**Hand-over after the visit to the rental firm**

The firm rents therapy equipment to hospitals and families. It wants a soft robotic arm brace for newborns whose shoulder nerves were injured at birth. The brace holds the elbow at a right angle and turns the shoulder gently in and out. We need 100 a year, for left arms first.

**Use**
- The baby lies on its back. From forearm upright, the arm turns 40° outward and 20° inward at 24°/s.
- Turning moment either way: 0.15 N m rated, 0.3 N m peak. The arm weighs up to 0.2 kg.
- The therapist can limit the outward turn to 40°, 20° or 0°, within 5°. Nobody can leave the limit off.
- At a stop or power cut the arm is free at once, with nothing left to drive it.
- A snag frees the arm below 15 N.

**The baby**
- Upper arm 35 mm thick, wrist 24 mm, elbow to shoulder 90 mm, waist 104 x 75 mm.
- Skin pressure stays below 6 kPa at the rated moment. Nothing hard lies on the belly, and the trunk can breathe.
- At most 150 g is on or beside the baby.
- During a hire the distance from wrist to trunk may grow by 25 mm. The family adapts the brace without tools.

**Supply**
- Whatever feeds it stands outside the cot, 1.4 m away, within 200 x 100 x 70 mm including buttons and connectors.
- It runs from the firm's 12 V medical adapters (5.5 x 2.1 mm plug) on 6 W at most.
- No connector may fit an infusion line.

**Hire life**
- Units are tugged by their leads and cleaned between families. Anything worn on the trunk must come off for washing.
- The stop control gets slapped: allow 80 N.

The maker is a small medical-device workshop. It has no moulds, and everything is assembled by hand.

The designer's answer:

**1. What the arm asks for**

The elbow is locked, so the forearm can serve as the crank. A pull point 66 mm up the forearm and 24.5 mm toward the chest lies about 76 mm from the turning axis. The 60° turn then takes about 70 mm of stroke. The lever is 67 mm at the outward stop, 71 mm at most and 49 mm at the inward stop. The rated 0.15 N m needs 2.1 to 3.0 N. A 0.2 kg load at the wrist, at full outward lean, asks for about 2 N x 63 mm = 0.12 N m.

**2. A muscle that goes limp**

- *Geared motor.* 24°/s is 4 rpm. A small motor at 4000 rpm needs about 1000:1, which the arm can't drive backward. It would need a clutch to be free in a power cut.
- *Air pressure.* A pushing bellows needs a guide against buckling over a 70 mm stroke.
- *Vacuum bellows, chosen.* It guides itself in tension, and a vent or a leak makes it limp.

Stiff rings of 34 x 29 mm hold a 0.1 mm TPU film open. Four working cells contain 113 mm of film, so a 70 mm stroke folds 62% of it.

**3. A pull that stops at 5 N**

The section is 841 mm². At -25 kPa that is 21 N, or 1.5 N m on the longest lever. Limiting the vacuum alone would weaken the folded end, so the force itself is limited. The trunk cord hangs on a sprung poppet in the far cap, which lifts at about 5 N and lets air in. The spring gives 0.55 N/mm x 8.5 mm = 4.7 N, and the vacuum adds a little. On the longest lever, 5 N is still 0.36 N m.

**4. The way back**

A return spring giving 0.15 N m would raise the inward demand to 0.30 N m. At the inward stop the bellows gives about 5.1 N x 49 mm = 0.25 N m. The spring would also keep pushing after a power cut. A second bellows, 36 x 14 mm, therefore stands beside the flank. It pulls a cord under a 10 mm pulley, round the shell to the elbow guide. The idle bellows is always vented. At -20 kPa the return bellows would give only 0.12 N m at the outward stop, so the relief valve is set to -25 kPa: 0.12 x 25 / 20 = 0.15 N m. The pulley's 3 mm pin sees at most twice the 20 N cord load: 40 N x 4.1 mm / 4 = 41 N mm, or 15 MPa.

**5. An axis between two balls**

A hinge beside the arm would have to be lined up with a shoulder that nobody can see. The baby's shoulder is one bearing instead, and an 8 mm ball under the elbow is the other. Two balls line themselves up. The lower one sits in a rest on the mattress, which also carries the return bellows, pulley and limit strap, so their forces close within it.

**6. Ends that let go, and a limit that stays**

- At the wrist a ball sits in a springy fork. The cheeks stand 6.2 mm apart, so each springs 0.9 mm to release it, at an estimated 10 N. That is twice the 5 N at which the pull valve opens.
- A lighter fork at the elbow releases at an estimated 4 N away from the trunk.
- The outward stop is buttonhole elastic, sewn at both ends. Buttonholes 16 mm apart shorten it on a stud for 20° or 0°. With none buttoned, 40° still holds.
- Inward, the return bellows' bottom cap lands on a ledge of the rest.
- Limit strap and return cord each need a link that frees a snag below 15 N, the strap's with the tilt sensor's lead in it, so that the brace can't run with the strap off; the parted lead must leave no bare contact near the baby. The cord works at up to 0.325 N m / 16 mm = 20 N, so its link must open as the elbow leaves its fork, not by pull; both links have to be worked out.

**7. Holding the arm without squeezing it**

The splint is a half shell, open toward the chest, so the arm is laid in rather than threaded through. A 35 mm arm, 2 mm of foam and a 2.5 mm wall make it 44 mm wide. Vent slots open it to the air. Each of four straps meets a flap from the opposite rim. Forearm tapes are cut on a curve to lie flat on the taper. At the rated moment up to 3 N spreads over 7 cm² of liner, or 4.3 kPa.

**8. Nothing hard on the belly**

The trunk end of the bellows hangs on a horn of firm foam with a webbing stay. Hook tape holds it on a stretch band, of which 37 mm is left bare to give with the breath. Horn and rest peel off before the band is washed.

**9. Room to grow**

Three spare cells are clipped shut at the trunk end. Each fold hides about 2 x 7.5 = 15 mm of film. Two shorter pairs of clips let out one cell or two, by hand. A loose clip would be a small part within a child's reach, so a cord joins each pair. It is looped by hand: through the far cap's eye when fitted, otherwise through one of two eyes on the pump box.

**10. Air from outside the cot**

The pump and two valves weigh 62 + 2 x 17 = 96 g, too much to add to the worn parts. They go in a box with about 1.6 m of hose and lead. The pump lies down: upright, its 62 mm with feet, floor and lid would reach 70 mm before any button.

- Two 4 x 2.5 mm silicone hoses have differently keyed couplings, neither of them Luer. A tab on the horn and an eye on the rest grip them, so a light tug misses the bellows.
- A tilt sensor on the splint lets the controller follow a ramp, and vent if the arm lags.
- The stop button cuts pump and valves directly. Both valves vent when off.

**Making 100 a year without moulds**

- *Shell, rings, caps, clips, poppet:* printed resin, for smooth faces and airtight walls. The shell prints open side up, so no support marks the skin side.
- *Elbow rest:* sintered PA12, because its seat, curled rib and pockets would trap supports. It is tumbled to blunt the edges.
- *Forks:* PETG, printed on their sides so the cheeks bend along the layers.
- *Box and lid:* PETG, each printed on its flat outer face.
- *Valve body and setting screw:* turned aluminium and brass. The body's seat and thread are cut in one set-up.
- *Manifold:* milled acetal, with one gallery joining pump, valves, relief valve and sensor.
- *Straps, band, foam:* cut flat, then sewn or bonded.
- *Bought:* film tubing, pump, valves, filters, couplings, connectors, switches, tilt sensor, pulley, elastic.

**Assembly and service**

1. Bond the valve body and barb in the far cap. Fit poppet, spring and screw.
2. Draw each bellows' film over its spaced rings, bond it, and bond in the caps. On the main one, close the outer rings and fit the clips.
3. Leak-test both bellows. Set the pull valve and lacquer its screw.
4. Line the shell and sew on the tapes. Build the horn and the rest.
5. Fill the box, plug in the leads and screw on the lid. Loop the spare clips to the box.
6. On the baby: close the band, hook on horn and rest, strap in the arm, snap in both balls, and connect the hoses last.

Four screws open the box. The lid's leads are long enough for it to lie alongside.

**Check against the brief**

| Target | Verdict |
|---|---|
| 40° out, 20° in | Met: the stroke takes 70 mm, and the film can fold 0.85 x 113 = 96 |
| 24°/s | To be tested. The stroke needs 841 mm² x 28 mm/s = 1.4 L/min. The pump's 2 L/min falls under vacuum |
| 0.15 N m rated | To be tested: inward an estimated 0.25 at the weakest end, outward 0.12 x 25 / 20 = 0.15 at the outward end, where only the arm's weight, 0.05, is to spare. The cord's friction has to be worked out; if it takes more, the return bellows must be wider |
| 0.3 N m peak | Missed. Reached only in the outer two thirds of the inward stroke; the return gives an estimated 0.33 at best, and less toward the outward end. Is that enough for the firm? At the inward stop, 0.3 N m / 49 mm = 6.1 N would mean 0.43 N m on the longest lever |
| 0.2 kg arm | Met: lifting it from the outward stop takes 0.12 N m of about 0.33, and from the inward stop 0.04 of an estimated 0.33 |
| Limits within 5° | To be tested; 2° expected |
| Free at stop or power cut | Missed if a hose is kinked, as it would hold its vacuum. Otherwise both bellows vent; how fast has to be tested. Both hoses need a star-shaped bore, as in oxygen tubing, that stays open when kinked; its flow and its seal on the barbs have to be tested |
| Snag below 15 N | Missed in part. The wrist lets go at an estimated 10 N and the elbow at 4, but the sewn limit strap, the return cord and the sensor's lead still link the splint to the rest, which has to peel off the band |
| Baby's sizes | Met: 44 - 9 = 35 mm inside the foam at the upper arm, 33 - 9 = 24 at the wrist; drawn for 90 mm to the shoulder and a 104 x 75 waist |
| Skin below 6 kPa | To be tested; 3 to 5 expected |
| Soft belly, free breathing | Met by layout, with only the band, foam, webbing and tape on the belly; breathing to be tested |
| 150 g on or beside the baby | To be weighed; about 100 g expected |
| 25 mm growth | Met: 2 cells x 15 = 30 mm, by hand |
| 1.4 m away | Met: 1.6 m |
| 200 x 100 x 70 mm | Met if the adapter's plug fits: 164 x 77 x 58, or 93 wide with the spare clips laid beside it, without the adapter's own plug. That has 200 - 164 = 36 mm left, and the firm must tell us its length |
| 12 V, 6 W | Met: 4 + 1.4 + 0.3 = 5.7 W |
| No fit to infusion lines | Not shown yet: both couplings are specified as not Luer, but have to be tried against Luer connectors |
| Tugs, washing | Washing met: horn and rest peel off. Cleaning between families is open: foam and sewn tapes stay on the splint, so a disinfectant that they bear has to be found, or they must come off. Tugs missed: a hard pull on the main hose can peel the horn off the band, and the coupling on the box doesn't part if the hose is grabbed halfway. It must move into the cot, clear of the baby, and pull apart first; its place and the pull that parts it have to be worked out |
| 80 N on the stop | Met: about 19 MPa in the lid, where PETG printed flat yields at about 45 |
| 100 a year, no moulds | Met: two a week, and each made part is printed, turned, milled, wound, cut or sewn |

Three weak spots stay open. The baby's own shoulder is a bearing, so the rest must stand where the arm lies easy; the force on the joint has to be worked out and put to a therapist. The splint has one size, and only the bellows grows: will that last a hire? A right arm needs a mirrored shell and rest, and some smaller parts mirrored too, such as the wrist anchor.

Not yet in the model that follows:

- Links, star-bored hoses and their coupling in the cot. Release waits for them, for the open tests and for the firm's answers, on the peak above all.

design.py (build123d, millimetres) builds the pieces and their assembly, and ends with product, the parts list, where each made piece names the folder of its shop programs. Its other words: bodies: what moves as one, the first standing still; joins: how the copies of a body hold; joints: a tree, each at 0 in the pose drawn; stops: copies that meet at the end of a range; loops: pins that close a linkage; couples: gears, screws, belts and cables; cables: drawn only; order: each copy with the way it comes from, and how far; show: about six seconds of the product at work; beside: lies by the product; flexes: a piece that bends as the hinge; slings: cloth or cord fast to two bodies; yearly: how many are made in a year; spec: the ratings, loads, sizes and flows of such a product; turn: leaves its place by turning; drives: what moves each axis; tools: tool points with their payload. Part 1 of 3:

FILE: design.py
"""A soft robotic arm brace that turns a newborn's shoulder with vacuum bellows."""

import functools
import math

from build123d import *


# Splint. Its frame stands at the elbow: x up the upper arm, z up the forearm, y toward the chest.
ELBOW, ABDUCTION = (-20, -104, 42), 23
SHOULDER_X, OUTWARD, INWARD = 90, 40, 20  # the shoulder's centre, and the turn to each side of upright
WALL, OPEN_Y, RIM_R = 2.5, 3, 1
UPPER_R, FORE_R, WRIST_R, CROOK_R = 22, 23, 16.5, 4
UPPER_END, WRIST_Z, LIP_R, LIP_OUT = 78, 77, 1.5, 0.8
BEND_X, BEND_Z = FORE_R + CROOK_R, UPPER_R + CROOK_R
ELBOW_RADII = (UPPER_R, 22.2, 22.6, 23.1, 23.4, 23.4, FORE_R)
TAPER = math.degrees(math.atan((FORE_R - WRIST_R) / (WRIST_Z - BEND_Z)))
VENT_FROM, VENT_TO, VENT_CORNER = 30.5, 73.5, 3
UPPER_VENT_W, UPPER_VENT_ANGLES = 10.5, (-55, 0, 55)
FORE_VENTS = ((-48, 12, 9), (0, 8, 6), (48, 12, 9))  # angle, width at the elbow, width at the wrist
GUIDE_W, GUIDE_Y, GUIDE_Z, GUIDE_H, GUIDE_BAR, GUIDE_SLOT = 24, -33, 9, 9, 4.5, 4
PAD_L, PAD_W, PAD_T, PAD_AT, PAD_ANGLE = 42, 6, 2, 51, 28
LINER_Z, LINER_ANGLE, LINER_WINDOW_Z, LINER_RIB = (26, 76), 70, (30.5, 73), (13, 30)
LINER_WINDOWS = ((LINER_WINDOW_Z, (-90, -LINER_RIB[1])), ((0, LINER_WINDOW_Z[1]), (-LINER_RIB[0], LINER_RIB[0])), (LINER_WINDOW_Z, (LINER_RIB[1], 90)))  # heights, angles
ARM_INSET = WALL + PAD_T

# Elbow pivot: a ball under the point of the elbow. Its frame: z toward the shoulder, x toward the chest; outward is a turn from x to y
ELBOW_PIVOT, ELBOW_NECK_ANGLE, ELBOW_NECK_L, ELBOW_ROOT_D = (-13, 12, -10), 148, 15, 7
POST_T, POST_ANGLE, POST_FOOT, SEAT_PLAY, SEAT_WALL = 5.6, -62, ((17, -9), (21, -20), (29, -20), (29, -34), (16, -34)), 0.3, 3
ELBOW_FORK_L, ELBOW_FORK_W = 17, 9
CORD_EYE, CORD_EYE_WAY, CORD_EYE_R, CORD_EYE_BAR, CORD_BEND = (2, -10, -16), (0.1, 0.8, -0.6), 2.5, 2.6, (1, -19.5, -7)
TILT_AT, TILT_L, TILT_W, TILT_T, TILT_WALL, TILT_LEAD_D = (22, -4, -22.5), 12, 8, 3, 1.3, 2

# Straps of hook-and-loop tape, the soft face to the skin. Each is sewn round a bar of the shell, and so is its flap, which closes on it over the arm
STRAP_W, STRAP_T, NAP, SEAM = 15, 0.8, 0.4, 0.1  # hooks and loops engage in the nap between two layers
SLOT_L, SLOT_W, SLOT_Y = 16.5, 2.2, -2.3
UPPER_STRAPS_X, FORE_STRAP_Z, WRIST_STRAP_Z, ELBOW_TAIL_Z = (46.5, 66.5), 45, 66, 38
STRAP_RUN, FLAP_RUN, WRIST_STRAP_RUN, WRIST_FLAP_RUN = (68, 190), (62, 106), (92, 190), (66, 78)  # degrees from its own bar to the end of the sewn lap and to the free end
TAB_W, TAB_FOOT, TAB_OUT, TAB_Y, TAB_Z = 5, 9, 3.5, 1, 62
CUFF_FROM, CUFF_W, CUFF_R = 74.5, 7, UPPER_R - ARM_INSET
LIMIT_W, LIMIT_Z, LIMIT_WRAP, LIMIT_RUN, LIMIT_BIGHT, LIMIT_BEND = 10, 7, 130, 17, (1, -12), 2.5
BUTTONHOLE_L, BUTTONHOLE_W, BUTTONHOLES = 6, 3.2, (0, 16, 32)  # from the stud, for 40, 20 and 0 degrees outward

# Bellows. Its frame stands on the front of the stack: z toward the wrist, y up.
BELLOWS_YAW, BELLOWS_RISE, BELLOWS_ROLL = 7, 5, 6
RING_W, RING_H, RING_R, RING_T, RING_RIM, GROOVE = 34, 29, 13, 2.5, 4.5, 0.4
RING_SIZE = (RING_W, RING_H, RING_R)
FILM_T, FILM_SAG, FILM_EDGE, FIRST_GAP, PITCH, CELLS, STACKED = 0.1, 0.4, 3.3, 9, 20.5, 4, 4
OUTER_RIM, LAP_L, EAR, HOOK, PLAY, FILM_SQUEEZE = 2.5, 3, 0.8, 0.9, 0.1, 0.04
OUTER_EDGE, LUG_H, CLIP_W, CLIP_T = 0.3, 2, 5.5, 1
BARB, CATCH_W, CATCH_Y, CLIP_PLAY, LEG_L, NUB_W, NUB_L, NUB_Y = 0.8, 3.2, 1.1, 0.3, 7.5, 2.2, 2.2, 11
NAIL_TAB, TETHER_D, TETHER_AT, TETHER_R = 3, 0.8, (-10, 0), 3
FOLD_T, FOLD_DEPTH = 0.3, 7.5  # the film of a spare cell lies doubled between two inner rings
RING_FACE, RING_BACK = FOLD_T / 2, RING_T - FOLD_T / 2
STACK_L = STACKED * RING_T
STACK_Z = [k * RING_T - STACK_L for k in range(STACKED)]  # the first is the far cap
RING_Z = [FIRST_GAP + k * PITCH for k in range(CELLS)]  # the last is the near cap
CELL_OPEN, CELL_SHUT = 12.5, 0.85  # the slack in one cell's film, and the share of the film's length that can fold away
PORT_AT, BOSS_D, PORT_TOP, PORT_BORE, DUCT_L, DUCT_W, DUCT_DEPTH = (10, -3), 7.5, 7, 3.5, 2.5, 2, 1.1
CORD_D, TIE_R, TIE_L, PIVOT_Z = 1.5, 2.35, 6, -23

# Pull valve in the far cap, with an O-ring 3 x 1.5 and an M8 x 1 setting screw. Its frame is the cap's: z out of the bellows
BODY_D, BODY_NECK_D, BODY_Z, BODY_BORE, THROAT_D, BODY_THREAD_L = 12, 10, (-9, 5), 7, 4.8, 6
SETTER_D, SETTER_PITCH, SETTER_L, SETTER_HOLE, SETTER_SLOT = 8, 1, 4, 4.6, 1
SPRING_WIRE, SPRING_D, SPRING_COILS, SPRING_FREE, SPRING_L = 0.5, 6, 6, 15, 6.5  # 0.55 N/mm, 4.7 N as fitted; the vacuum adds 0.2 to 0.6
STEM_D, POPPET_D, POPPET_T, GLAND_D, GLAND_W, NOSE_D, NOSE_L, EYE_T, EYE_HOLE = 4, 6.4, 1, 3.1, 1.6, 4.2, 0.8, 2, 2.2
SEAL_BORE, SEAL_CORD, SEAL_SQUEEZE = 3, 1.5, 0.2
SPRING_Z = BODY_Z[1] - SETTER_L - SPRING_L
SEAL_Z = SPRING_Z - POPPET_T - SEAL_CORD / 2
SEAT_APEX = SEAL_Z - (SEAL_BORE + SEAL_CORD) / 2 - math.sqrt(2) * (SEAL_CORD / 2 - SEAL_SQUEEZE)  # of the 90 degree seat
EYE_Z = -PIVOT_Z - STACK_L + RING_T - TIE_L - TIE_R

# Return bellows, between forearm and flank. Its frame stands on the top cap's inner face: z up, y toward the trunk
RETURN_AT, RETURN_LEAN, RETURN_SIZE, RETURN_RIM = (-19.5, -61.4, 73), 11, (36, 14, 6), 3
RETURN_CELLS, RETURN_GAP, RETURN_SLACK, RETURN_OPEN = 3, 16, 3, 5.5  # it opens so far until the inward stop
RETURN_L = RETURN_CELLS * (RETURN_GAP + RING_T) - RING_T
RETURN_RINGS_Z = [k * (RETURN_GAP + RING_T) - RETURN_L - RING_T for k in range(1, RETURN_CELLS)]
BOND_W, CROWN_H, CROWN_PORT_Z, CROWN_PORT_L, FLANGE_RIM, KNOT_D, KNOT_H, RETURN_CORD_D, BARB_CORNER = 3, 8.5, 5.7, 9, 2, 4, 3, 1.2, 5
PULLEY_AT, PULLEY_D, PULLEY_W, PULLEY_PITCH_R, AXLE_D, AXLE_L = (0, -4, -67.5), 10, 3.5, 4, 3, 12  # on a dowel pin ISO 2338

# Elbow rest, in the frame of the return bellows
PLATE_W, PLATE_T, PLATE_GAP, TENON_W, SHOULDER_GAP = 32, 3, 1, 16, 0.2
PLATE_Y, LEDGE_Z = RETURN_SIZE[1] / 2 + PLATE_GAP, -RETURN_L - BOND_W - RETURN_OPEN
LEDGE_X, LEDGE_Y, LEDGE_POCKET, FIN_X, FIN_Y, FIN_T, FIN_H = (-20, AXLE_L / 2), -10, (8, 14), 18.4, (6.5, 16.5), 3, 15
CURL_T, CURL_Y, CURL_TAPER, CURL_EDGE, CURL_POCKET = 2, -1, 25, 0.8, (9, 6)
STUD_Y, STUD_D, STUD_HEAD_D, STUD_L, STUD_HEAD_T, FIN_STITCH_Y, FIN_STITCH_Z = 9.5, 3, 4.8, 1.8, 1.2, 14.3, 2.8
SOLE_T, SOLE, SOLE_R, GUSSET_T, GUSSET_H, GUSSET_L = 1.6, ((-2, -88), (-2, -38), (-42, -38), (-47, -70), (-42, -88)), 4, 3, 10, 18  # the sole stands in the product's frame
LEAD_EYE, LEAD_SLIT, HOSE_EYE, HOSE_EYE_D, HOSE_EYE_L, HOSE_GRIP = (-19, -58.5, 4.2), 1.3, (-39.5, -62.3, 19), 7.5, 4, 0.2

# Breakaway and wrist anchor
BALL_Z, BALL_D, NECK_D, ROOT_D, NECK_L, NECK_ANGLE = 86, 8, 3.6, 5.5, 13, 28
CHEEK_T, CHEEK_W, CHEEK_GAP, CHEEK_PAST, CHEEK_TIP, WING, RAIL_T = 1.6, 16, 6.2, 3.5, 4, 2.5, 1.4
FORK_L, FORK_BASE = BALL_Z - RING_Z[-1] - RING_BACK, CHEEK_GAP + 2 * (CHEEK_T + WING)
ANCHOR_T, ANCHOR_H, ANCHOR_AT, ANCHOR_ANGLE, ANCHOR_REACH, STITCH_D = 1.6, 14, 108, 17, 24.5, 1.5
ANCHOR_STITCHES, ANCHOR_STITCH_Z = (-12, 0, 12), 5

# Torso anchor: a horn of foam on hook tape, with a stay of webbing over its back; y and z of the product, and bearings as on the band
FOAM_T, STAY_W, STAY_HOLE, STAY_WEB, STAY_LAP, STAY_BEND = 8, 15, 2.6, 4, (412, 423), 5
HORN_X, HORN_APEX_Y, HORN_FRONT, HORN_HEEL, CHEEK_TOP = -16, (32, 39), ((21, 95), (-12, 86)), 405, 86
GRIP_RUN, PEEL_TAB, PEEL_BEND, TAB_HOLE_X, TAB_HOLE_IN = (360, 424), 10, 3, -11, 5

# Torso band. A run round the trunk is given by bearings: 0 on the belly, 90 on the far flank, and on past 360 where the band laps over itself
BAND_X, BAND_W, BAND_T, HEM_W, HEM_T = -17, 40, 1, 4, 0.5
WAIST_Y, WAIST_W, WAIST_H, WAIST_R = 2, 104, 75, 33
WAIST_Z = HEM_T + BAND_T + WAIST_H / 2
TAPE_W, TAPE_T, BELLY_LEAD, FINGER_TAB = 30, 0.5, 34, 5  # hook tape and loop tape
BAND_RUN, BACK_LOOP_RUN, BELLY_LOOP_RUN, CLOSURE_RUN, CUSHION_RUN = (0, 485), (0, 303), (360, 483), (427, 478), (228, 300)
LAP_T = BAND_T + 2 * TAPE_T
WAIST_CORNERS = [(Vector(WAIST_Y + y * (WAIST_W / 2 - WAIST_R), WAIST_Z + z * (WAIST_H / 2 - WAIST_R) + raised * LAP_T), WAIST_R + lapped * LAP_T)
                 for y, z, raised, lapped in ((1, 1, 0, 0), (1, -1, 0, 0), (-1, -1, 0, 0), (-1, 1, 1, 0), (1, 1, 0, 1), (1, -1, 0, 1))]

UNIT_AT, COIL_AT, COIL_R, COIL_STEP, FEET_D, FEET_H = (-365, -30), (-360, 75), 55, 4, 10, 2
BOX_L, BOX_W, BOX_H, BOX_R, BOX_T, LID_T = 130, 70, 36, 6, 2, 4  # the lid takes a blow on the stop button
FEET = [(x * (BOX_L / 2 - 9), y * (BOX_W / 2 - 6)) for x in (-1, 1) for y in (-1, 1)]
SLITS_X, SLITS, SLIT_PITCH, SLIT_L, SLIT_W = 18, 6, 5, 16, 2
SPARES_X, SPARE_EYE, SPARE_EYE_T, SPARE_EYE_HOLE = ((-30, -15), (0, 15)), 7, 2, 4  # two spare pairs of clips, each with an eye on the box
SPARE_EYES_X = [sum(pair) / 2 - CLIP_PLAY - CLIP_T - NAIL_TAB / 2 for pair in SPARES_X]
LID_RIM, LID_SKIN, LID_RIB_T, LID_RIB_H, LID_RIB_PITCH, LID_PAD_D = 5, 2, 3, 3, 34, 14
TONGUE_X, TONGUE_L, TONGUE_PLAY, CRADLE_GAP, SEAT_W = -5, 24, 0.25, 10, 20
POST_D, INSERT_D, INSERT_L, SCREW_D, SCREW_L, LID_SCREW_L, SCREW_HOLE = 8, 4, 4, 3, 6, 8, 3.6  # M3 screws with a locking patch; heat-set inserts in the box
POSTS = [(x * (BOX_L / 2 - BOX_T - 3), y * (BOX_W / 2 - BOX_T - 3)) for x in (-1, 1) for y in (-1, 1)]
PUMP_AT, MOTOR_D, MOTOR_L, PUMP_D, PUMP_L, NOZZLE_Z, MOUNT_T, MOUNT_SQUEEZE, MOUNT_W, MOUNTS_X = (-53, 17.5, 17.5), 24.4, 31, 27, 22, 6.5, 1.5, 0.3, 6, (6, 25)
PORT_Z = PUMP_AT[2] - NOZZLE_Z
BLOCK_X, BLOCK_Y, BLOCK_H, GALLERY_X, GALLERY_D, PORT_D, PORT_DEPTH = 22, (-23.5, 24), 14, -13, 3.2, 5, 5
SUCTION_Y, GAUGE_Y, VALVES_Y, BLOCK_TAP_DEPTH = PUMP_AT[1], -PUMP_AT[1], (6.5, -7), 7
BLOCK_SCREWS_Y, GALLERY_L, PORT_CORE, SCREW_CORE = (GAUGE_Y, SUCTION_Y), SUCTION_Y - BLOCK_Y[0], 4.2, 2.5
PORT_L = BLOCK_X + GALLERY_X + GALLERY_D / 2 + 0.4
CAVITY_D, CAVITY_PITCH, CAVITY_THREAD_L, CAVITY_BORE, CAVITY_L = 8, 1, 4.5, 6, 13  # the cavity of the cartridge valve
VALVE_D, VALVE_L, FILTER_D, FILTER_L, COUPLING_L = 13, 19, 10, 16, 18
BOARD_AT, BOARD_L, BOARD_W, BOARD_T, BOARD_HOLE = (-19, -14.5, 6), 72, 33, 1.6, 3.2
BOARD_HOLES = [(x * (BOARD_L / 2 - 4), y * (BOARD_W / 2 - 4)) for x in (-1, 1) for y in (-1, 1)]
SOCKETS = {name: (x, 12) for name, x in (("supply", -23.5), ("pump", -15.4), ("panel", -0.2), ("inward", 15), ("outward", 22.6))}
COILS = ("pump", "inward", "outward")  # only these have like plugs, and their pins are alike; the three leads to the lid share one plug
WAYS = {"supply": 3, "panel": 6, "tilt": 4, **dict.fromkeys(COILS, 2)}
LEADS = {"supply": ("supply", (1, 3)), "lamp": ("panel", (1, 2)), "start": ("panel", (3, 4)), "stop": ("panel", (5, 6)), **{name: (name, (1, 2)) for name in COILS}}  # socket, pins
SOCKET_H, SENSOR_AT, SENSOR_H, TILT_SOCKET_AT = 8, (12, 2), 9, (21, -12.5)
STOP_AT, STOP_D, START_AT, START_D, LAMP_AT, LAMP_D, JACK_AT, JACK_D = (14, 0), 16, (8, -24), 7, (-10, -24), 3, (-14, 23), 8  # panel holes: 16 mm stop switch, 5.5 x 2.1 jack
PLUG_AT, PLUG_D, PLUG_IN, PLUG_OUT = (-17, 27), 8, 9, 24  # M8 connector, IEC 61076-2-104
STOP_L, START_L, LAMP_L, JACK_L, MOTOR_TAGS, TAGS, TAG_L = 24, 16, 8, 13, 16, 3, 3
HOSE_D, BARB_L, COLLAR_T, HEX_T, SPOUT_L, LEAD_D, PIN_PITCH = 4, 5.5, 1, 2.5, 6, 1.1, 2  # 4 x 2.5 silicone hose, JST PH plugs

ON_END = (Align.CENTER, Align.CENTER, Align.MIN)
ARM = Pos(ELBOW) * Rot(Z=ABDUCTION)
WRIST_BALL = (ARM * Pos(0, ANCHOR_REACH, WRIST_STRAP_Z)).position
LINE = Pos(WRIST_BALL) * Rot(Z=-BELLOWS_YAW) * Rot(X=90 + BELLOWS_RISE) * Pos(Z=-BALL_Z)
BELLOWS = LINE * Rot(Z=-BELLOWS_ROLL)
PIVOT = (LINE * Pos(Z=PIVOT_Z)).position
RETURN = Pos(RETURN_AT) * Rot(X=-RETURN_LEAN)
SECTION = Plane.YZ.location  # for what is drawn round the trunk
TO_SHOULDER = Vector(SHOULDER_X, 0, 0) - Vector(ELBOW_PIVOT)
HINGE = Plane(ELBOW_PIVOT, x_dir=Vector(0, 0, 1).cross(TO_SHOULDER), z_dir=TO_SHOULDER).location  # in the splint's frame
POST = ARM * HINGE * Rot(Z=POST_ANGLE)  # x down the post that carries the elbow
UNIT = Pos(*UNIT_AT, FEET_H)
BLOCK = UNIT * Pos(BOX_L / 2 - BOX_T, 0, PORT_Z)
BOARD = UNIT * Pos(BOARD_AT)
LID = UNIT * Pos(Z=BOX_H + LID_T)


def point(frame, x=0, y=0, z=0):
    return (frame * Pos(x, y, z)).position


def way(frame, x=0, y=0, z=0):
    return point(frame, x, y, z) - frame.position


def polar(radius, angle):
    return Vector(radius, 0).rotate(Axis.Z, angle)


def fore_r(z):
    return FORE_R + (WRIST_R - FORE_R) * (z - BEND_Z) / (WRIST_Z - BEND_Z)


def elbow_planes():
    """Planes that fan round the crook from upper arm to forearm, each with the shell's radius there."""
    for k, radius in enumerate(ELBOW_RADII):
        turn = 90 * k / (len(ELBOW_RADII) - 1)
        inward = Vector(0, 0, 1).rotate(Axis.Y, turn)
        yield Plane(Vector(BEND_X, 0, BEND_Z) - inward * (radius + CROOK_R), x_dir=inward, z_dir=inward.cross(Vector(0, 1, 0))), radius


def shell_section(radius):
    middle = radius - WALL / 2
    past = math.degrees(math.asin((OPEN_Y - WALL / 2) / middle))
    with BuildSketch() as section:
        with BuildLine() as arc:
            CenterArc((0, 0), middle, 180 - past, 180 + 2 * past)
        SlotArc(arc.edges()[0], WALL)
    return section.face()


def elbow_core(inset):
    return Solid.make_loft([Wire.make_circle(radius - inset, plane) for plane, radius in elbow_planes()])


def ribbon(path, thickness):
    """The section of a tape whose middle follows path."""
    with BuildSketch() as section:
        trace(path, thickness)
    return section.face()


# ---------------------------------------------------------------- splint


def make_splint_shell():
    sections = [plane * shell_section(radius) for plane, radius in elbow_planes()]
    with BuildPart() as upper:
        extrude(sections[0], UPPER_END - BEND_X, dir=(1, 0, 0))
        for angle in UPPER_VENT_ANGLES:
            with BuildSketch(Plane.XZ.rotated((angle, 0, 0))):
                with Locations(((VENT_FROM + VENT_TO) / 2, 0)):
                    RectangleRounded(VENT_TO - VENT_FROM, UPPER_VENT_W, VENT_CORNER + 1)
            extrude(amount=2 * UPPER_R, mode=Mode.SUBTRACT)
        with BuildSketch():
            with Locations([(x, SLOT_Y) for x in UPPER_STRAPS_X]):
                SlotOverall(SLOT_L, SLOT_W)
        extrude(amount=2 * UPPER_R, both=True, mode=Mode.SUBTRACT)
        skins = upper.faces().sort_by(SortBy.AREA)[-2:]
        fillet([edge for skin in skins for wire in skin.inner_wires() for edge in wire.edges()], RIM_R)
        fillet(upper.faces().sort_by(Axis.X)[-1].edges(), RIM_R)
    with BuildPart() as fore:
        loft([sections[-1], Pos(Z=WRIST_Z) * shell_section(WRIST_R)], ruled=True)
        for angle, low, high in FORE_VENTS:
            with BuildSketch(Plane.XZ.rotated((0, 0, angle))) as vent:
                Polygon((-low / 2, VENT_FROM), (low / 2, VENT_FROM), (high / 2, VENT_TO), (-high / 2, VENT_TO), align=None)
                fillet(vent.vertices(), VENT_CORNER - 0.5)
            extrude(amount=2 * FORE_R, mode=Mode.SUBTRACT)
        with BuildSketch(Plane.YZ):
            with Locations([(SLOT_Y, z) for z in (FORE_STRAP_Z, WRIST_STRAP_Z)]):
                SlotOverall(SLOT_L, SLOT_W, rotation=90)
        extrude(amount=2 * FORE_R, both=True, mode=Mode.SUBTRACT)
        skins = fore.faces().sort_by(SortBy.AREA)[-2:]
        fillet([edge for skin in skins for wire in skin.inner_wires() for edge in wire.edges()], RIM_R)
        fillet(fore.faces().sort_by(Axis.Z)[-1].edges(), RIM_R)
    with BuildPart() as guide:
        with BuildSketch(Plane.XY.offset(GUIDE_Z)) as plan:
            with Locations((0, GUIDE_Y)):
                Rectangle(GUIDE_W, UPPER_R, align=(Align.CENTER, Align.MIN))
            fillet(plan.vertices().group_by(Axis.Y)[0], 3)
            with Locations((0, GUIDE_Y + GUIDE_BAR + GUIDE_SLOT / 2)):
                SlotOverall(SLOT_L + 2.5, GUIDE_SLOT, mode=Mode.SUBTRACT)
        extrude(amount=GUIDE_H)
        fillet(guide.edges().group_by(Axis.Z)[0] + guide.edges().group_by(Axis.Z)[-1], RIM_R)
        add(elbow_core(WALL / 2), mode=Mode.SUBTRACT)
    with BuildPart() as lip:  # a rolled edge at the wrist
        radius = WRIST_R + LIP_OUT - WALL / 2
        past = math.degrees(math.asin((OPEN_Y - WALL / 2) / radius))
        with BuildSketch(Plane.XZ.rotated((0, 0, 180 - past))):
            with Locations((radius, WRIST_Z - LIP_R + 0.2)):
                Circle(LIP_R)
        revolve(axis=Axis.Z, revolution_arc=180 + 2 * past)
    with BuildPart() as under:
        with Locations(HINGE * Rot(Z=ELBOW_NECK_ANGLE) * Rot(Y=90)):  # the pivot
            Sphere(BALL_D / 2)
            Cone(NECK_D / 2 - 0.3, ELBOW_ROOT_D / 2, ELBOW_NECK_L, align=ON_END)
            with Locations((0, 0, ELBOW_NECK_L)):
                Cone(ELBOW_ROOT_D / 2, NECK_D / 2, ELBOW_ROOT_D / 2, align=ON_END)
        with Locations(Plane(CORD_EYE, z_dir=CORD_EYE_WAY)):  # the eye for the return cord
            Torus(CORD_EYE_R, CORD_EYE_BAR / 2)
        with BuildSketch(Plane.XY.offset(TILT_AT[2] - TILT_T)):  # the pocket for the tilt sensor, with a notch for its lead
            with Locations(TILT_AT[:2]):
                RectangleRounded(TILT_L + 2 * (TILT_WALL + 2 * PLAY), TILT_W + 2 * (TILT_WALL + 2 * PLAY), TILT_WALL)
        extrude(amount=3 * TILT_T)
        with Locations(TILT_AT):
            Box(TILT_L + 4 * PLAY, TILT_W + 4 * PLAY, TILT_T, align=(Align.CENTER, Align.CENTER, Align.MAX), mode=Mode.SUBTRACT)
            Box(TILT_LEAD_D + 4 * PLAY, TILT_W, TILT_T, align=(Align.CENTER, Align.MIN, Align.MAX), mode=Mode.SUBTRACT)
        add(elbow_core(0.8 * WALL), mode=Mode.SUBTRACT)
        with Locations(Pos(BEND_X) * Rot(Y=90)):
            Cylinder(UPPER_R - 0.8 * WALL, TILT_L, align=ON_END, mode=Mode.SUBTRACT)
    with BuildPart() as shell:
        loft(sections)
        add([upper.part, fore.part, guide.part, lip.part, under.part])
    return shell.part


def strap_path(radius, run, under, flare=0.0):
    """Round the arm, out through a slot, back over the bar and down onto itself, where it is sewn. under: it lies beneath its flap. flare: what a tapered arm adds at this edge."""
    fold, bar, layer = (WALL + STRAP_T) / 2, Vector(radius - WALL / 2, OPEN_Y - WALL / 2), STRAP_T + NAP
    landing = math.degrees(math.atan2(bar.Y, bar.X) + math.acos((bar.X - 2 * fold + (not under) * layer) / bar.length))
    bar += Vector(flare, flare * math.tan(math.radians(landing / 2)))
    inner, outer = bar.X - fold - under * layer, bar.X + fold
    with BuildLine() as path:
        CenterArc((0, 0), inner, 0, run[1])
        CenterArc(((inner + outer) / 2, 0), (outer - inner) / 2, 180, 180)
        Line((outer, 0), (outer, bar.Y))
        corner = CenterArc(bar, fold, 0, landing)
        Line(corner @ 1, polar(inner + layer, landing))
        CenterArc((0, 0), inner + layer, landing, run[0] - landing)
    return mirror(path.wire(), Plane.YZ, mode=Mode.PRIVATE).wire() if under else path.wire()


def strap_edges(z, run, under):
    """The lower and the upper edge of a strap or flap round the forearm."""
    lower, upper = fore_r(z - STRAP_W / 2), fore_r(z + STRAP_W / 2)
    return [strap_path(upper, run, under, lower - upper), strap_path(upper, run, under)]


def upper_arm_tape(run, under):
    with BuildPart() as tape:
        extrude(ribbon(strap_path(UPPER_R, run, under), STRAP_T), STRAP_W / 2, both=True)
    return tape.part


def forearm_tape(z, run, under):
    with BuildPart() as tape:
        loft([Pos(Z=side * STRAP_W / 2) * ribbon(edge, STRAP_T) for side, edge in zip((-1, 1), strap_edges(z, run, under))], ruled=True)
    return tape.part


def make_upper_arm_strap():
    return upper_arm_tape(STRAP_RUN, True)


def make_upper_arm_flap():
    """Grips its strap over 34 mm."""
    return upper_arm_tape(FLAP_RUN, False)


def make_forearm_strap():
    return forearm_tape(FORE_STRAP_Z, STRAP_RUN, True)


def make_forearm_flap():
    """Grips its strap over 32 mm."""
    return forearm_tape(FORE_STRAP_Z, FLAP_RUN, False)


def make_wrist_strap():
    """The wrist anchor is sewn through its lap, so that the sewn end takes most of the bellows' pull."""
    return forearm_tape(WRIST_STRAP_Z, WRIST_STRAP_RUN, True)


def make_wrist_flap():
    """Grips its strap over 20 mm, in shear: 15 N against the 3 that it carries. It is trimmed for a thin wrist."""
    return forearm_tape(WRIST_STRAP_Z, WRIST_FLAP_RUN, False)


def elbow_strap_path():
    """Plain webbing: down through the guide, round its bar, and up again. A box stitch through both tails shuts the loop, and the return cord is knotted to it."""
    inner, outer = GUIDE_Y + GUIDE_BAR + STRAP_T / 2, GUIDE_Y - STRAP_T / 2
    low, high, back = GUIDE_Z - STRAP_T / 2, GUIDE_Z + GUIDE_H + STRAP_T / 2, inner - STRAP_T - SEAM
    with BuildLine() as path:
        FilletPolyline((inner, ELBOW_TAIL_Z), (inner, low), (outer, low), (outer, high), (back, high), (back, ELBOW_TAIL_Z), radius=RIM_R + STRAP_T / 2)
    return path.wire()


def make_elbow_strap():
    with BuildPart() as strap:
        extrude(ribbon(elbow_strap_path(), STRAP_T), STRAP_W / 2, both=True)
    return strap.part


def pull_tab_path():
    with BuildLine() as path:
        FilletPolyline((TAB_FOOT, STRAP_T / 2), (0, STRAP_T / 2), (0, TAB_OUT), radius=1.5 * STRAP_T)
    return path.wire()


def make_pull_tab():
    with BuildPart() as tab:
        extrude(ribbon(pull_tab_path(), STRAP_T), TAB_W / 2, both=True)
    return tab.part


def make_rib_pad():
    with BuildPart() as pad:
        with BuildSketch():
            SlotOverall(PAD_L, PAD_W)
        extrude(amount=PAD_T)
    return pad.part


def make_forearm_liner():
    """Foam on the forearm's ribs and on the bands at both their ends, 7 cm2: the rated torque presses with 3 to 5 kPa, the arm's own weight with 1."""
    with BuildPart() as liner:
        for (low, high), (start, end), spare, mode in ((LINER_Z, (-LINER_ANGLE, LINER_ANGLE), 0, Mode.ADD), *((*window, 1, Mode.SUBTRACT) for window in LINER_WINDOWS)):
            with BuildSketch(Plane.XZ.rotated((0, 0, start - 90))):
                Polygon((fore_r(low) - ARM_INSET - spare, low), (fore_r(low) - WALL + spare, low), (fore_r(high) - WALL + spare, high), (fore_r(high) - ARM_INSET - spare, high), align=None)
            revolve(axis=Axis.Z, revolution_arc=end - start, mode=mode)
    return liner.part


def make_arm_band():
    """A turn of cohesive non-woven under the shell's rim, wound without squeezing."""
    with BuildPart() as band:
        with BuildSketch():
            Circle(CUFF_R + PAD_T)
            Circle(CUFF_R, mode=Mode.SUBTRACT)
        extrude(amount=CUFF_W)
    return band.part


def limit_path(z):
    """An edge of the limit strap, in the frame of the return bellows: round the forearm flap's bar, through a slack bight, and along the fin of the elbow rest."""
    splint, radius, side = RETURN.inverse() * ARM, WALL / 2 + 1.5 * STRAP_T + PLAY / 2, FIN_X + STRAP_T / 2
    low, high = (point(splint, fore_r(height) - WALL / 2, 0, height) for height in (BEND_Z, WRIST_Z))
    bar = low + (high - low) * (z - low.Z) / (high.Z - low.Z)
    with BuildLine() as path:
        wrap = CenterArc((bar.X, bar.Y), radius, ABDUCTION - LIMIT_WRAP, LIMIT_WRAP)
        corner = wrap @ 1 + wrap % 1 * LIMIT_RUN
        FilletPolyline(wrap @ 1, corner, (LIMIT_BIGHT[0], corner.Y), LIMIT_BIGHT, (side, LIMIT_BIGHT[1]), (side, FIN_Y[1]), radius=LIMIT_BEND)
    return path.wire()


def make_limit_strap():
    """Ends the outward turn softly. Both ends are sewn, so that the stop at 40 degrees can't be left out; buttoned shorter, it allows 20 or 0."""
    middle = limit_path(LIMIT_Z)
    with BuildPart() as strap:
        loft([Pos(Z=z) * ribbon(limit_path(z), STRAP_T) for z in (LIMIT_Z - LIMIT_W / 2, LIMIT_Z + LIMIT_W / 2)], ruled=True)
        for back in BUTTONHOLES:
            along = 1 - (FIN_Y[1] - STUD_Y + back) / middle.length
            with BuildSketch(Plane(middle @ along + Vector(0, 0, LIMIT_Z), x_dir=middle % along, z_dir=(middle % along).cross(Vector(0, 0, 1)))):
                SlotOverall(BUTTONHOLE_L, BUTTONHOLE_W)
            extrude(amount=LIMIT_BEND, both=True, mode=Mode.SUBTRACT)
    return strap.part


def make_tilt_sensor():
    with BuildPart() as sensor:
        Box(TILT_L, TILT_W, TILT_T, align=(Align.CENTER, Align.CENTER, Align.MAX))
    return sensor.part


def make_wrist_anchor():
    """A ball on a curved foot, sewn to the wrist strap. Its neck points along the bellows."""
    radii = [fore_r(WRIST_STRAP_Z + side * ANCHOR_H / 2) - WALL + ANCHOR_T / 2 for side in (-1, 1)]
    with BuildPart() as anchor:
        with Locations(Pos(0, ANCHOR_REACH) * Rot(Z=-NECK_ANGLE) * Rot(X=90)):
            Sphere(BALL_D / 2)
            Cone(NECK_D / 2 - 0.3, ROOT_D / 2, NECK_L, align=ON_END)
        Cone(*radii, ANCHOR_H, mode=Mode.SUBTRACT)
        for side, radius in zip((-1, 1), radii):
            with BuildSketch(Plane.XY.offset(side * ANCHOR_H / 2)):
                with BuildLine(mode=Mode.PRIVATE) as arc:
                    CenterArc((0, 0), radius, ANCHOR_AT - ANCHOR_ANGLE, 2 * ANCHOR_ANGLE)
                SlotArc(arc.edges()[0], ANCHOR_T)
        loft(ruled=True)
        with Locations([Rot(Z=ANCHOR_AT + angle) * Pos(Z=side * ANCHOR_STITCH_Z) * Rot(Y=90) for angle in ANCHOR_STITCHES for side in (-1, 1)]):
            Cylinder(STITCH_D / 2, radii[0] + ANCHOR_T, align=ON_END, mode=Mode.SUBTRACT)
    return anchor.part


# ---------------------------------------------------------------- bellows


def ring_outline(grow=0.0, size=RING_SIZE):
    width, height, corner = size
    with BuildSketch() as outline:
        RectangleRounded(width + 2 * grow, height + 2 * grow, corner + grow)
    return outline.face()


def lofted(levels):
    """A solid through the ring's outline, grown by so much at each height."""
    with BuildPart() as part:
        loft([Pos(Z=z) * ring_outline(grow) for z, grow in levels], ruled=True)
    return part.part


def rim(z=0.0, grow=0.0, face=RING_FACE):
    """The edge of a ring, with the groove into which the film is pressed."""
    return [(z + dz, grow - deep) for dz, deep in ((face, 0), (RING_T / 2 - GROOVE, 0), (RING_T / 2, GROOVE), (RING_T / 2 + GROOVE, 0), (RING_T - face, 0))]


def make_inner_ring():
    with BuildPart() as ring:
        add(lofted(rim()))
        extrude(ring_outline(-RING_RIM), RING_T, mode=Mode.SUBTRACT)
    return ring.part


def make_far_cap():
    with BuildPart() as cap:
        add(lofted(rim()))
        with BuildSketch(Plane.XY.offset(RING_BACK)):
            with Locations(PORT_AT):
                Circle(BOSS_D / 2)
        extrude(amount=PORT_TOP - RING_BACK)
        with BuildSketch(Plane.XY.offset(RING_BACK)):  # the eye for the clips' tether
            with Locations(Vector(TETHER_AT) + Vector(TETHER_R, 0)):
                Circle(TETHER_D)
        revolve(axis=Axis((*TETHER_AT, RING_BACK), (0, -1, 0)), revolution_arc=180)
        with Locations(Pos(Z=RING_FACE) * Rot(X=180)):
            CounterSinkHole(BODY_NECK_D / 2 + PLAY, BODY_NECK_D / 2 + 0.4, counter_sink_angle=90)
        with BuildSketch(Plane.YZ):  # a ramped nub for each clip
            Polygon((NUB_Y, RING_BACK), (NUB_Y + NUB_L, RING_BACK), (NUB_Y + 0.4, RING_T + CLIP_PLAY + BARB), (NUB_Y, RING_T + CLIP_PLAY + BARB), align=None)
            mirror(about=Plane.YZ)
        extrude(amount=NUB_W / 2, both=True)
        with Locations((*PORT_AT, PORT_TOP)):
            CounterSinkHole(PORT_BORE / 2, PORT_BORE / 2 + 0.3, counter_sink_angle=90)
        with BuildSketch(Plane.XY.offset(RING_FACE)):  # a duct toward the middle, so that the folded film can't shut the port
            SlotCenterPoint((PORT_AT[0] - DUCT_L / 2, PORT_AT[1]), PORT_AT, DUCT_W)
        extrude(amount=DUCT_DEPTH, mode=Mode.SUBTRACT)
    return cap.part


def make_valve_body():
    """Bonded into the far cap from inside, up to its shoulder. The seat is turned."""
    (low, high), throat, bore = BODY_Z, THROAT_D / 2, BODY_BORE / 2
    with BuildPart() as body:
        with BuildSketch(Plane.XZ) as wall:
            Polygon((throat, low), (BODY_D / 2, low), (BODY_D / 2, RING_FACE), (BODY_NECK_D / 2, RING_FACE), (BODY_NECK_D / 2, high), (SETTER_D / 2, high),
                    (SETTER_D / 2, high - BODY_THREAD_L), (bore, high - BODY_THREAD_L), (bore, SEAT_APEX + bore), (throat, SEAT_APEX + throat), align=None)
            chamfer(wall.vertices().group_by(Axis.Y)[-1].sort_by(Axis.X)[-1], 0.3)
        revolve(axis=Axis.Z)
    return body.part


def make_pull_valve():
    """The eye for the tie, on a poppet that a spring holds shut. A pull of 5 N lifts it and lets air in, so the bellows can't pull harder at any length.
    The O-ring lies in a gland and rises with it; the air passes through the screw, round the poppet and round its nose, 4 mm2 at the least."""
    gland, top = SPRING_Z - POPPET_T, EYE_Z + EYE_HOLE / 2 + STEM_D / 2
    with BuildPart() as valve:
        with BuildSketch(Plane.XZ) as stem:
            Polygon((0, gland - GLAND_W - NOSE_L), (NOSE_D / 2, gland - GLAND_W - NOSE_L), (NOSE_D / 2, gland - GLAND_W), (GLAND_D / 2, gland - GLAND_W), (GLAND_D / 2, gland),
                    (POPPET_D / 2, gland), (POPPET_D / 2, SPRING_Z), (STEM_D / 2, SPRING_Z), (STEM_D / 2, top), (0, top), align=None)
            chamfer([ends.sort_by(Axis.X)[-1] for ends in (stem.vertices().group_by(Axis.Y)[0], stem.vertices().group_by(Axis.Y)[-1])], 0.4)
        revolve(axis=Axis.Z)
        with Locations([(0, side * (EYE_T + STEM_D) / 2, EYE_Z - EYE_HOLE) for side in (-1, 1)]):
            Box(2 * STEM_D, STEM_D, top, align=ON_END, mode=Mode.SUBTRACT)
        with Locations(Pos(Z=EYE_Z) * Rot(X=90)):
            Hole(EYE_HOLE / 2)
    return valve.part


def make_setting_screw():
    """Sets the pull valve from outside with a forked driver, by 0.55 N a turn; a drop of lacquer then seals it."""
    with BuildPart() as screw:
        Cylinder(SETTER_D / 2, SETTER_L, align=ON_END)
        chamfer(screw.edges().sort_by(Axis.Z)[0], 0.6)
        Hole(SETTER_HOLE / 2)
        with Locations((0, 0, SETTER_L)):
            Box(2 * SETTER_D, SETTER_SLOT, 2 * SETTER_SLOT, mode=Mode.SUBTRACT)
    return screw.part


def make_valve_seal():
    with BuildPart() as seal:
        Torus((SEAL_BORE + SEAL_CORD) / 2, SEAL_CORD / 2)
    return seal.part


def make_valve_spring():
    return turned((SPRING_D / 2 - SPRING_WIRE, 0), (SPRING_D / 2, 0), (SPRING_D / 2, SPRING_L), (SPRING_D / 2 - SPRING_WIRE, SPRING_L))


def make_near_cap():
    """The fork slides down into a T-slot on its face, against a stop."""
    with BuildPart() as cap:
        add(lofted(rim()))
        with Locations((0, CHEEK_W / 2, RING_BACK)):
            Box(FORK_BASE + 2 * RAIL_T, CHEEK_W + RAIL_T, CHEEK_T + RAIL_T, align=(Align.CENTER, Align.MAX, Align.MIN))
        with BuildSketch(Plane.XZ):
            with Locations((0, RING_BACK)):
                Rectangle(FORK_BASE + 4 * PLAY, CHEEK_T + 2 * PLAY, align=(Align.CENTER, Align.MIN))
                Rectangle(FORK_BASE - 2 * WING + 6 * PLAY, 2 * (CHEEK_T + RAIL_T), align=(Align.CENTER, Align.MIN))
        extrude(amount=CHEEK_W / 2, both=True, mode=Mode.SUBTRACT)
    return cap.part


def spring_fork(length, width, base):
    """Two cheeks with a socket for a ball, so far from the back of their base."""
    tip = length + CHEEK_PAST
    with BuildPart() as fork:
        with BuildSketch(Plane.XZ):
            Rectangle(base, CHEEK_T, align=(Align.CENTER, Align.MIN))
            with Locations([(side * (CHEEK_GAP + CHEEK_T) / 2, tip / 2) for side in (-1, 1)]):
                SlotOverall(tip, CHEEK_T, rotation=90)  # round tips lead the ball in
        extrude(amount=width / 2, both=True)
        with BuildSketch(Plane.YZ) as side_view:
            Rectangle(width, tip, align=(Align.CENTER, Align.MIN))
            chamfer(side_view.vertices().group_by(Axis.Y)[-1], (width - CHEEK_TIP) / 2)
        extrude(amount=base, both=True, mode=Mode.INTERSECT)
        with Locations((0, 0, length)):
            Sphere(BALL_D / 2 + PLAY / 2, rotation=(0, 90, 0), mode=Mode.SUBTRACT)
    return fork.part


def make_breakaway_fork():
    """Each cheek springs 0.9 over the ball, at 11.6 N/mm at the socket's rim: a snag pulls the ball out at about 10 N, and the weakest print still holds the pull valve's 5."""
    return spring_fork(FORK_L, CHEEK_W, FORK_BASE)


def lap_line(gap):
    """The hooked lap where the two like halves of an outer ring meet, on the +x side."""
    x = RING_W / 2 + FILM_T + (OUTER_RIM + EAR) / 2 + gap
    y = LAP_L / 2
    return [(0, y + gap), (x - HOOK / 2, y + gap), (x + HOOK / 2, 0.4 + gap), (x + HOOK / 2, -gap), (x - HOOK / 2, -gap), (x - HOOK / 2, -y + gap), (RING_W, -y + gap)]


OUTER_TOP = RING_H / 2 + FILM_T + OUTER_RIM


def make_outer_ring_half():
    grow = FILM_T + OUTER_RIM
    with BuildPart() as half:
        add(lofted([(0, grow - OUTER_EDGE), (OUTER_EDGE, grow), (RING_T - OUTER_EDGE, grow), (RING_T, grow - OUTER_EDGE)]))
        with BuildSketch():
            RectangleRounded(RING_W + 2 * (grow + EAR), 2 * LAP_L, EAR)
        extrude(amount=RING_T)
        with BuildSketch():
            Polygon(*lap_line(PLAY / 2), (RING_W, RING_H), (-RING_W, RING_H), *[(-x, -y) for x, y in lap_line(-PLAY / 2)[::-1]], align=None)
        extrude(amount=RING_T, mode=Mode.INTERSECT)
        add(lofted(rim(grow=FILM_T - FILM_SQUEEZE, face=0)), mode=Mode.SUBTRACT)
        with Locations((0, OUTER_TOP + LUG_H, 0)):  # the lug for a clip, with a pocket for its hook
            Box(CLIP_W - 2 * PLAY, LUG_H + 1, RING_T, align=(Align.CENTER, Align.MAX, Align.MIN))
        chamfer(half.edges().group_by(Axis.Y)[-1].sort_by(Axis.Z)[0], 2 * OUTER_EDGE)
        with Locations((0, OUTER_TOP + CATCH_Y, RING_T)):
            Box(CATCH_W + 4 * PLAY, CATCH_Y + PLAY, BARB + PLAY, align=(Align.CENTER, Align.MAX, Align.MAX), mode=Mode.SUBTRACT)
    return half.part


def stack_clip(rings):
    """Hooks into the front of so many stacked lugs and swings down, until its long leg snaps over a nub behind the far cap. Two keep the spare cells shut.
    A nail under the tab lifts the leg off the nub, and it swings out again. The tab has a hole for the tether."""
    front, back = rings * RING_T, -CLIP_PLAY
    with BuildPart() as clip:
        with BuildSketch() as section:
            Polygon((front, 0), (front + CLIP_T, 0), (front + CLIP_T, LUG_H + CLIP_T), (back - CLIP_T, LUG_H + CLIP_T), (back - CLIP_T, CLIP_T - LEG_L), (back - CLIP_T - NAIL_TAB, CLIP_T - LEG_L),
                    (back - CLIP_T - NAIL_TAB, -LEG_L), (back - CLIP_T / 2, -LEG_L), (back, CLIP_T / 2 - LEG_L), (back, LUG_H), (front, LUG_H), align=None)
            fillet(section.vertices().group_by(Axis.Y)[-1], CLIP_T / 2)
        extrude(amount=CLIP_W / 2, both=True)
        with BuildSketch():  # the hook
            Polygon((front, CATCH_Y - CLIP_PLAY), (front - BARB / 2, CATCH_Y - CLIP_PLAY), (front - BARB, CATCH_Y / 2), (front - BARB, CLIP_PLAY), (front, 0), align=None)
        extrude(amount=CATCH_W / 2, both=True)
        with Locations((back, NUB_Y - OUTER_TOP - PLAY, 0)):  # the window for the nub
            Box(CLIP_T, NUB_L + 2 * PLAY, NUB_W + 4 * PLAY, align=(Align.MAX, Align.MIN, Align.CENTER), mode=Mode.SUBTRACT)
        with Locations(Pos(back - CLIP_T - NAIL_TAB / 2, -LEG_L) * Rot(X=90)):
            Hole(TETHER_D / 2 + 2 * PLAY, CLIP_T)
    return clip.part


def make_clip():
    return stack_clip(STACKED)


def make_middle_clip():  # lets out one cell as the baby grows
    return stack_clip(STACKED - 1)


def make_short_clip():  # lets out two
    return stack_clip(STACKED - 2)


def slack(start, end, length=CELL_OPEN):
    tuck, middle = (length - 2 * FOLD_T) / 2, (start + end) / 2
    ahead, behind = middle + tuck / 2, middle - tuck / 2
    return [(ahead, -FILM_SAG), (ahead, -FILM_SAG - FOLD_T), (behind, -FILM_SAG - FOLD_T), (behind, -FILM_SAG - 2 * FOLD_T), (ahead + 2 * FOLD_T, -FILM_SAG - 2 * FOLD_T)]


def sleeve(levels, size=RING_SIZE):
    """A length of the skin, whose inside runs through the given levels."""
    with BuildLine() as inside:
        Polyline([(size[0] / 2 + grow, z) for z, grow in levels])
    walls = [Face(inside.wire().offset_2d(FILM_T, Kind.INTERSECTION, side)) for side in (Side.LEFT, Side.RIGHT)]
    with BuildPart() as film:
        with BuildSketch(Plane.XZ):
            add(max(walls, key=lambda wall: wall.center().X))
        sweep(path=ring_outline(size=size).outer_wire())
    return film.part


def make_stack_sleeve():
    folds = [level for z in STACK_Z[:-1] for level in (*rim(z), (z + RING_BACK, -FOLD_DEPTH), (z + RING_T + RING_FACE, -FOLD_DEPTH))]
    edge = [(-STACK_L - FILM_T, FILM_EDGE), (-STACK_L - FILM_T, 0)]  # the trimmed end stands out behind the stack
    return sleeve([*edge, *folds[1:], *rim(STACK_Z[-1]), *slack(0, FIRST_GAP), *rim(FIRST_GAP)[:4]])


def make_cell_sleeve():
    return sleeve([*rim()[3:], *slack(RING_T, PITCH), *rim(PITCH)[:4]])


def make_tie():
    """A loop of cord through the pull valve's eye and the hole in the anchor's stay. Its knot is left out"""
    with BuildPart() as tie:
        with BuildLine(Plane.YZ) as loop:
            Line((TIE_R, 0), (TIE_R, TIE_L))
            ThreePointArc((TIE_R, TIE_L), (0, TIE_L + TIE_R), (-TIE_R, TIE_L))
            Line((-TIE_R, TIE_L), (-TIE_R, 0))
            ThreePointArc((-TIE_R, 0), (0, -TIE_R), (TIE_R, 0))
        with BuildSketch():
            with Locations((0, TIE_R)):
                Circle(CORD_D / 2)
        sweep(path=loop.wire())
    return tie.part


def barb_outline(side=1):
    """A barb for hose of 2.5 bore, as (radius, z)."""
    return [(1.3, 0), (1.3, side * 2.5), (1.7, side * 2.5), (1.2, side * BARB_L), (0.8, side * BARB_L)]


def make_cap_barb():
    """A straight connector. One barb is potted in the far cap, up to the collar."""
    return turned(*barb_outline(-1)[::-1], (2.5, 0), (2.5, COLLAR_T), *[(r, z + COLLAR_T) for r, z in barb_outline()])


def make_manifold_barb():
    with BuildPart() as barb:
        add(turned((0.8, -4), (PORT_D / 2, -4), (PORT_D / 2, HEX_T), *[(r, z + HEX_T) for r, z in barb_outline()]))
        with BuildSketch():
            RegularPolygon(3.5, 6, major_radius=False)
            Circle(0.8, mode=Mode.SUBTRACT)
        extrude(amount=HEX_T)
    return barb.part


# ---------------------------------------------------------------- return bellows and elbow rest


def make_return_sleeve():
    starts = [-RETURN_L] + [z + RING_T for z in RETURN_RINGS_Z]
    cells = [level for z in starts for level in ((z, 0), *slack(z, z + RETURN_GAP, RETURN_SLACK), (z + RETURN_GAP, 0))]
    return sleeve([(-RETURN_L - BOND_W, 0), *cells, (BOND_W, 0)], RETURN_SIZE)


def make_return_ring():
    with BuildPart() as ring:
        extrude(ring_outline(size=RETURN_SIZE), RING_T)
        chamfer(ring.edges().filter_by(Plane.XY), OUTER_EDGE)
        extrude(ring_outline(-RETURN_RIM, RETURN_SIZE), RING_T, mode=Mode.SUBTRACT)
    return ring.part

def make_return_top_cap():
    """Its flange sits on the shoulders of the elbow rest's plate, round the tenon."""
    side, seat = -RETURN_SIZE[0] / 2, BOND_W + SHOULDER_GAP
    with BuildPart() as cap:
        extrude(ring_outline(size=RETURN_SIZE), CROWN_H)
        with BuildSketch(Plane.XY.offset(seat)):
            RectangleRounded(TENON_W + 2 * FLANGE_RIM, PLATE_Y + PLATE_T + FLANGE_RIM, FLANGE_RIM, align=(Align.CENTER, Align.MIN))
        extrude(amount=CROWN_H - seat)
        chamfer(cap.edges().group_by(Axis.Z)[0] + cap.edges().group_by(Axis.Z)[-1], OUTER_EDGE)
        with Locations((0, PLATE_Y + PLATE_T / 2, seat)):
            Box(TENON_W + 4 * PLAY, PLATE_T + 4 * PLAY, CROWN_H, align=ON_END, mode=Mode.SUBTRACT)
        with Locations(Plane((side, 0, CROWN_PORT_Z), z_dir=(-1, 0, 0))):
            Hole(PORT_BORE / 2, CROWN_PORT_L)
        with Locations((side + CROWN_PORT_L - PORT_BORE / 2 + 0.3, 0, 0)):
            Cylinder(PORT_BORE / 2 - 0.5, CROWN_PORT_Z, align=ON_END, mode=Mode.SUBTRACT)
    return cap.part


def make_return_bottom_cap():
    """The return cord passes up through it, and its knot is potted in the well."""
    with BuildPart() as cap:
        extrude(ring_outline(size=RETURN_SIZE), -BOND_W)
        chamfer(cap.edges().filter_by(Plane.XY), OUTER_EDGE)
        Cylinder(KNOT_D / 2 + RIM_R, KNOT_H, align=ON_END)
        with Locations((0, 0, KNOT_H)):
            CounterBoreHole(RETURN_CORD_D / 2 + 2 * PLAY, KNOT_D / 2, KNOT_H + RIM_R)
    return cap.part


def make_return_barb():
    """An angled connector. The barb along x is potted in the top cap."""
    leg = turned((0.8, 0), (1.3, 0), *[(r, z + BARB_CORNER / 2) for r, z in barb_outline()[1:]])
    with BuildPart() as barb:
        Box(BARB_CORNER, BARB_CORNER, BARB_CORNER)
        Sphere(1, mode=Mode.SUBTRACT)
        for turn in (90, 180):
            with Locations(Rot(Y=turn)):
                add(leg)
                Cylinder(0.8, BARB_CORNER, align=ON_END, mode=Mode.SUBTRACT)
    return barb.part


def make_pulley():
    bore, root, half = AXLE_D / 2 + PLAY / 2, PULLEY_PITCH_R - RETURN_CORD_D / 2, PULLEY_W / 2
    return turned((bore, -half), (PULLEY_D / 2, -half), (PULLEY_D / 2, 0.4 - half), (root, -0.4), (root, 0.4), (PULLEY_D / 2, half - 0.4), (PULLEY_D / 2, half), (bore, half))


def make_pulley_pin():
    with BuildPart() as pin:
        Cylinder(AXLE_D / 2, AXLE_L, align=ON_END)
        chamfer(pin.edges().filter_by(Plane.XY), 0.3)
    return pin.part


def make_elbow_fork():
    """Keeps the elbow's ball in its seat, and gives a little toward the shoulder and away from it. A pull of 4 N away from the trunk frees the splint."""
    return spring_fork(ELBOW_FORK_L, ELBOW_FORK_W, CHEEK_GAP + CHEEK_T)
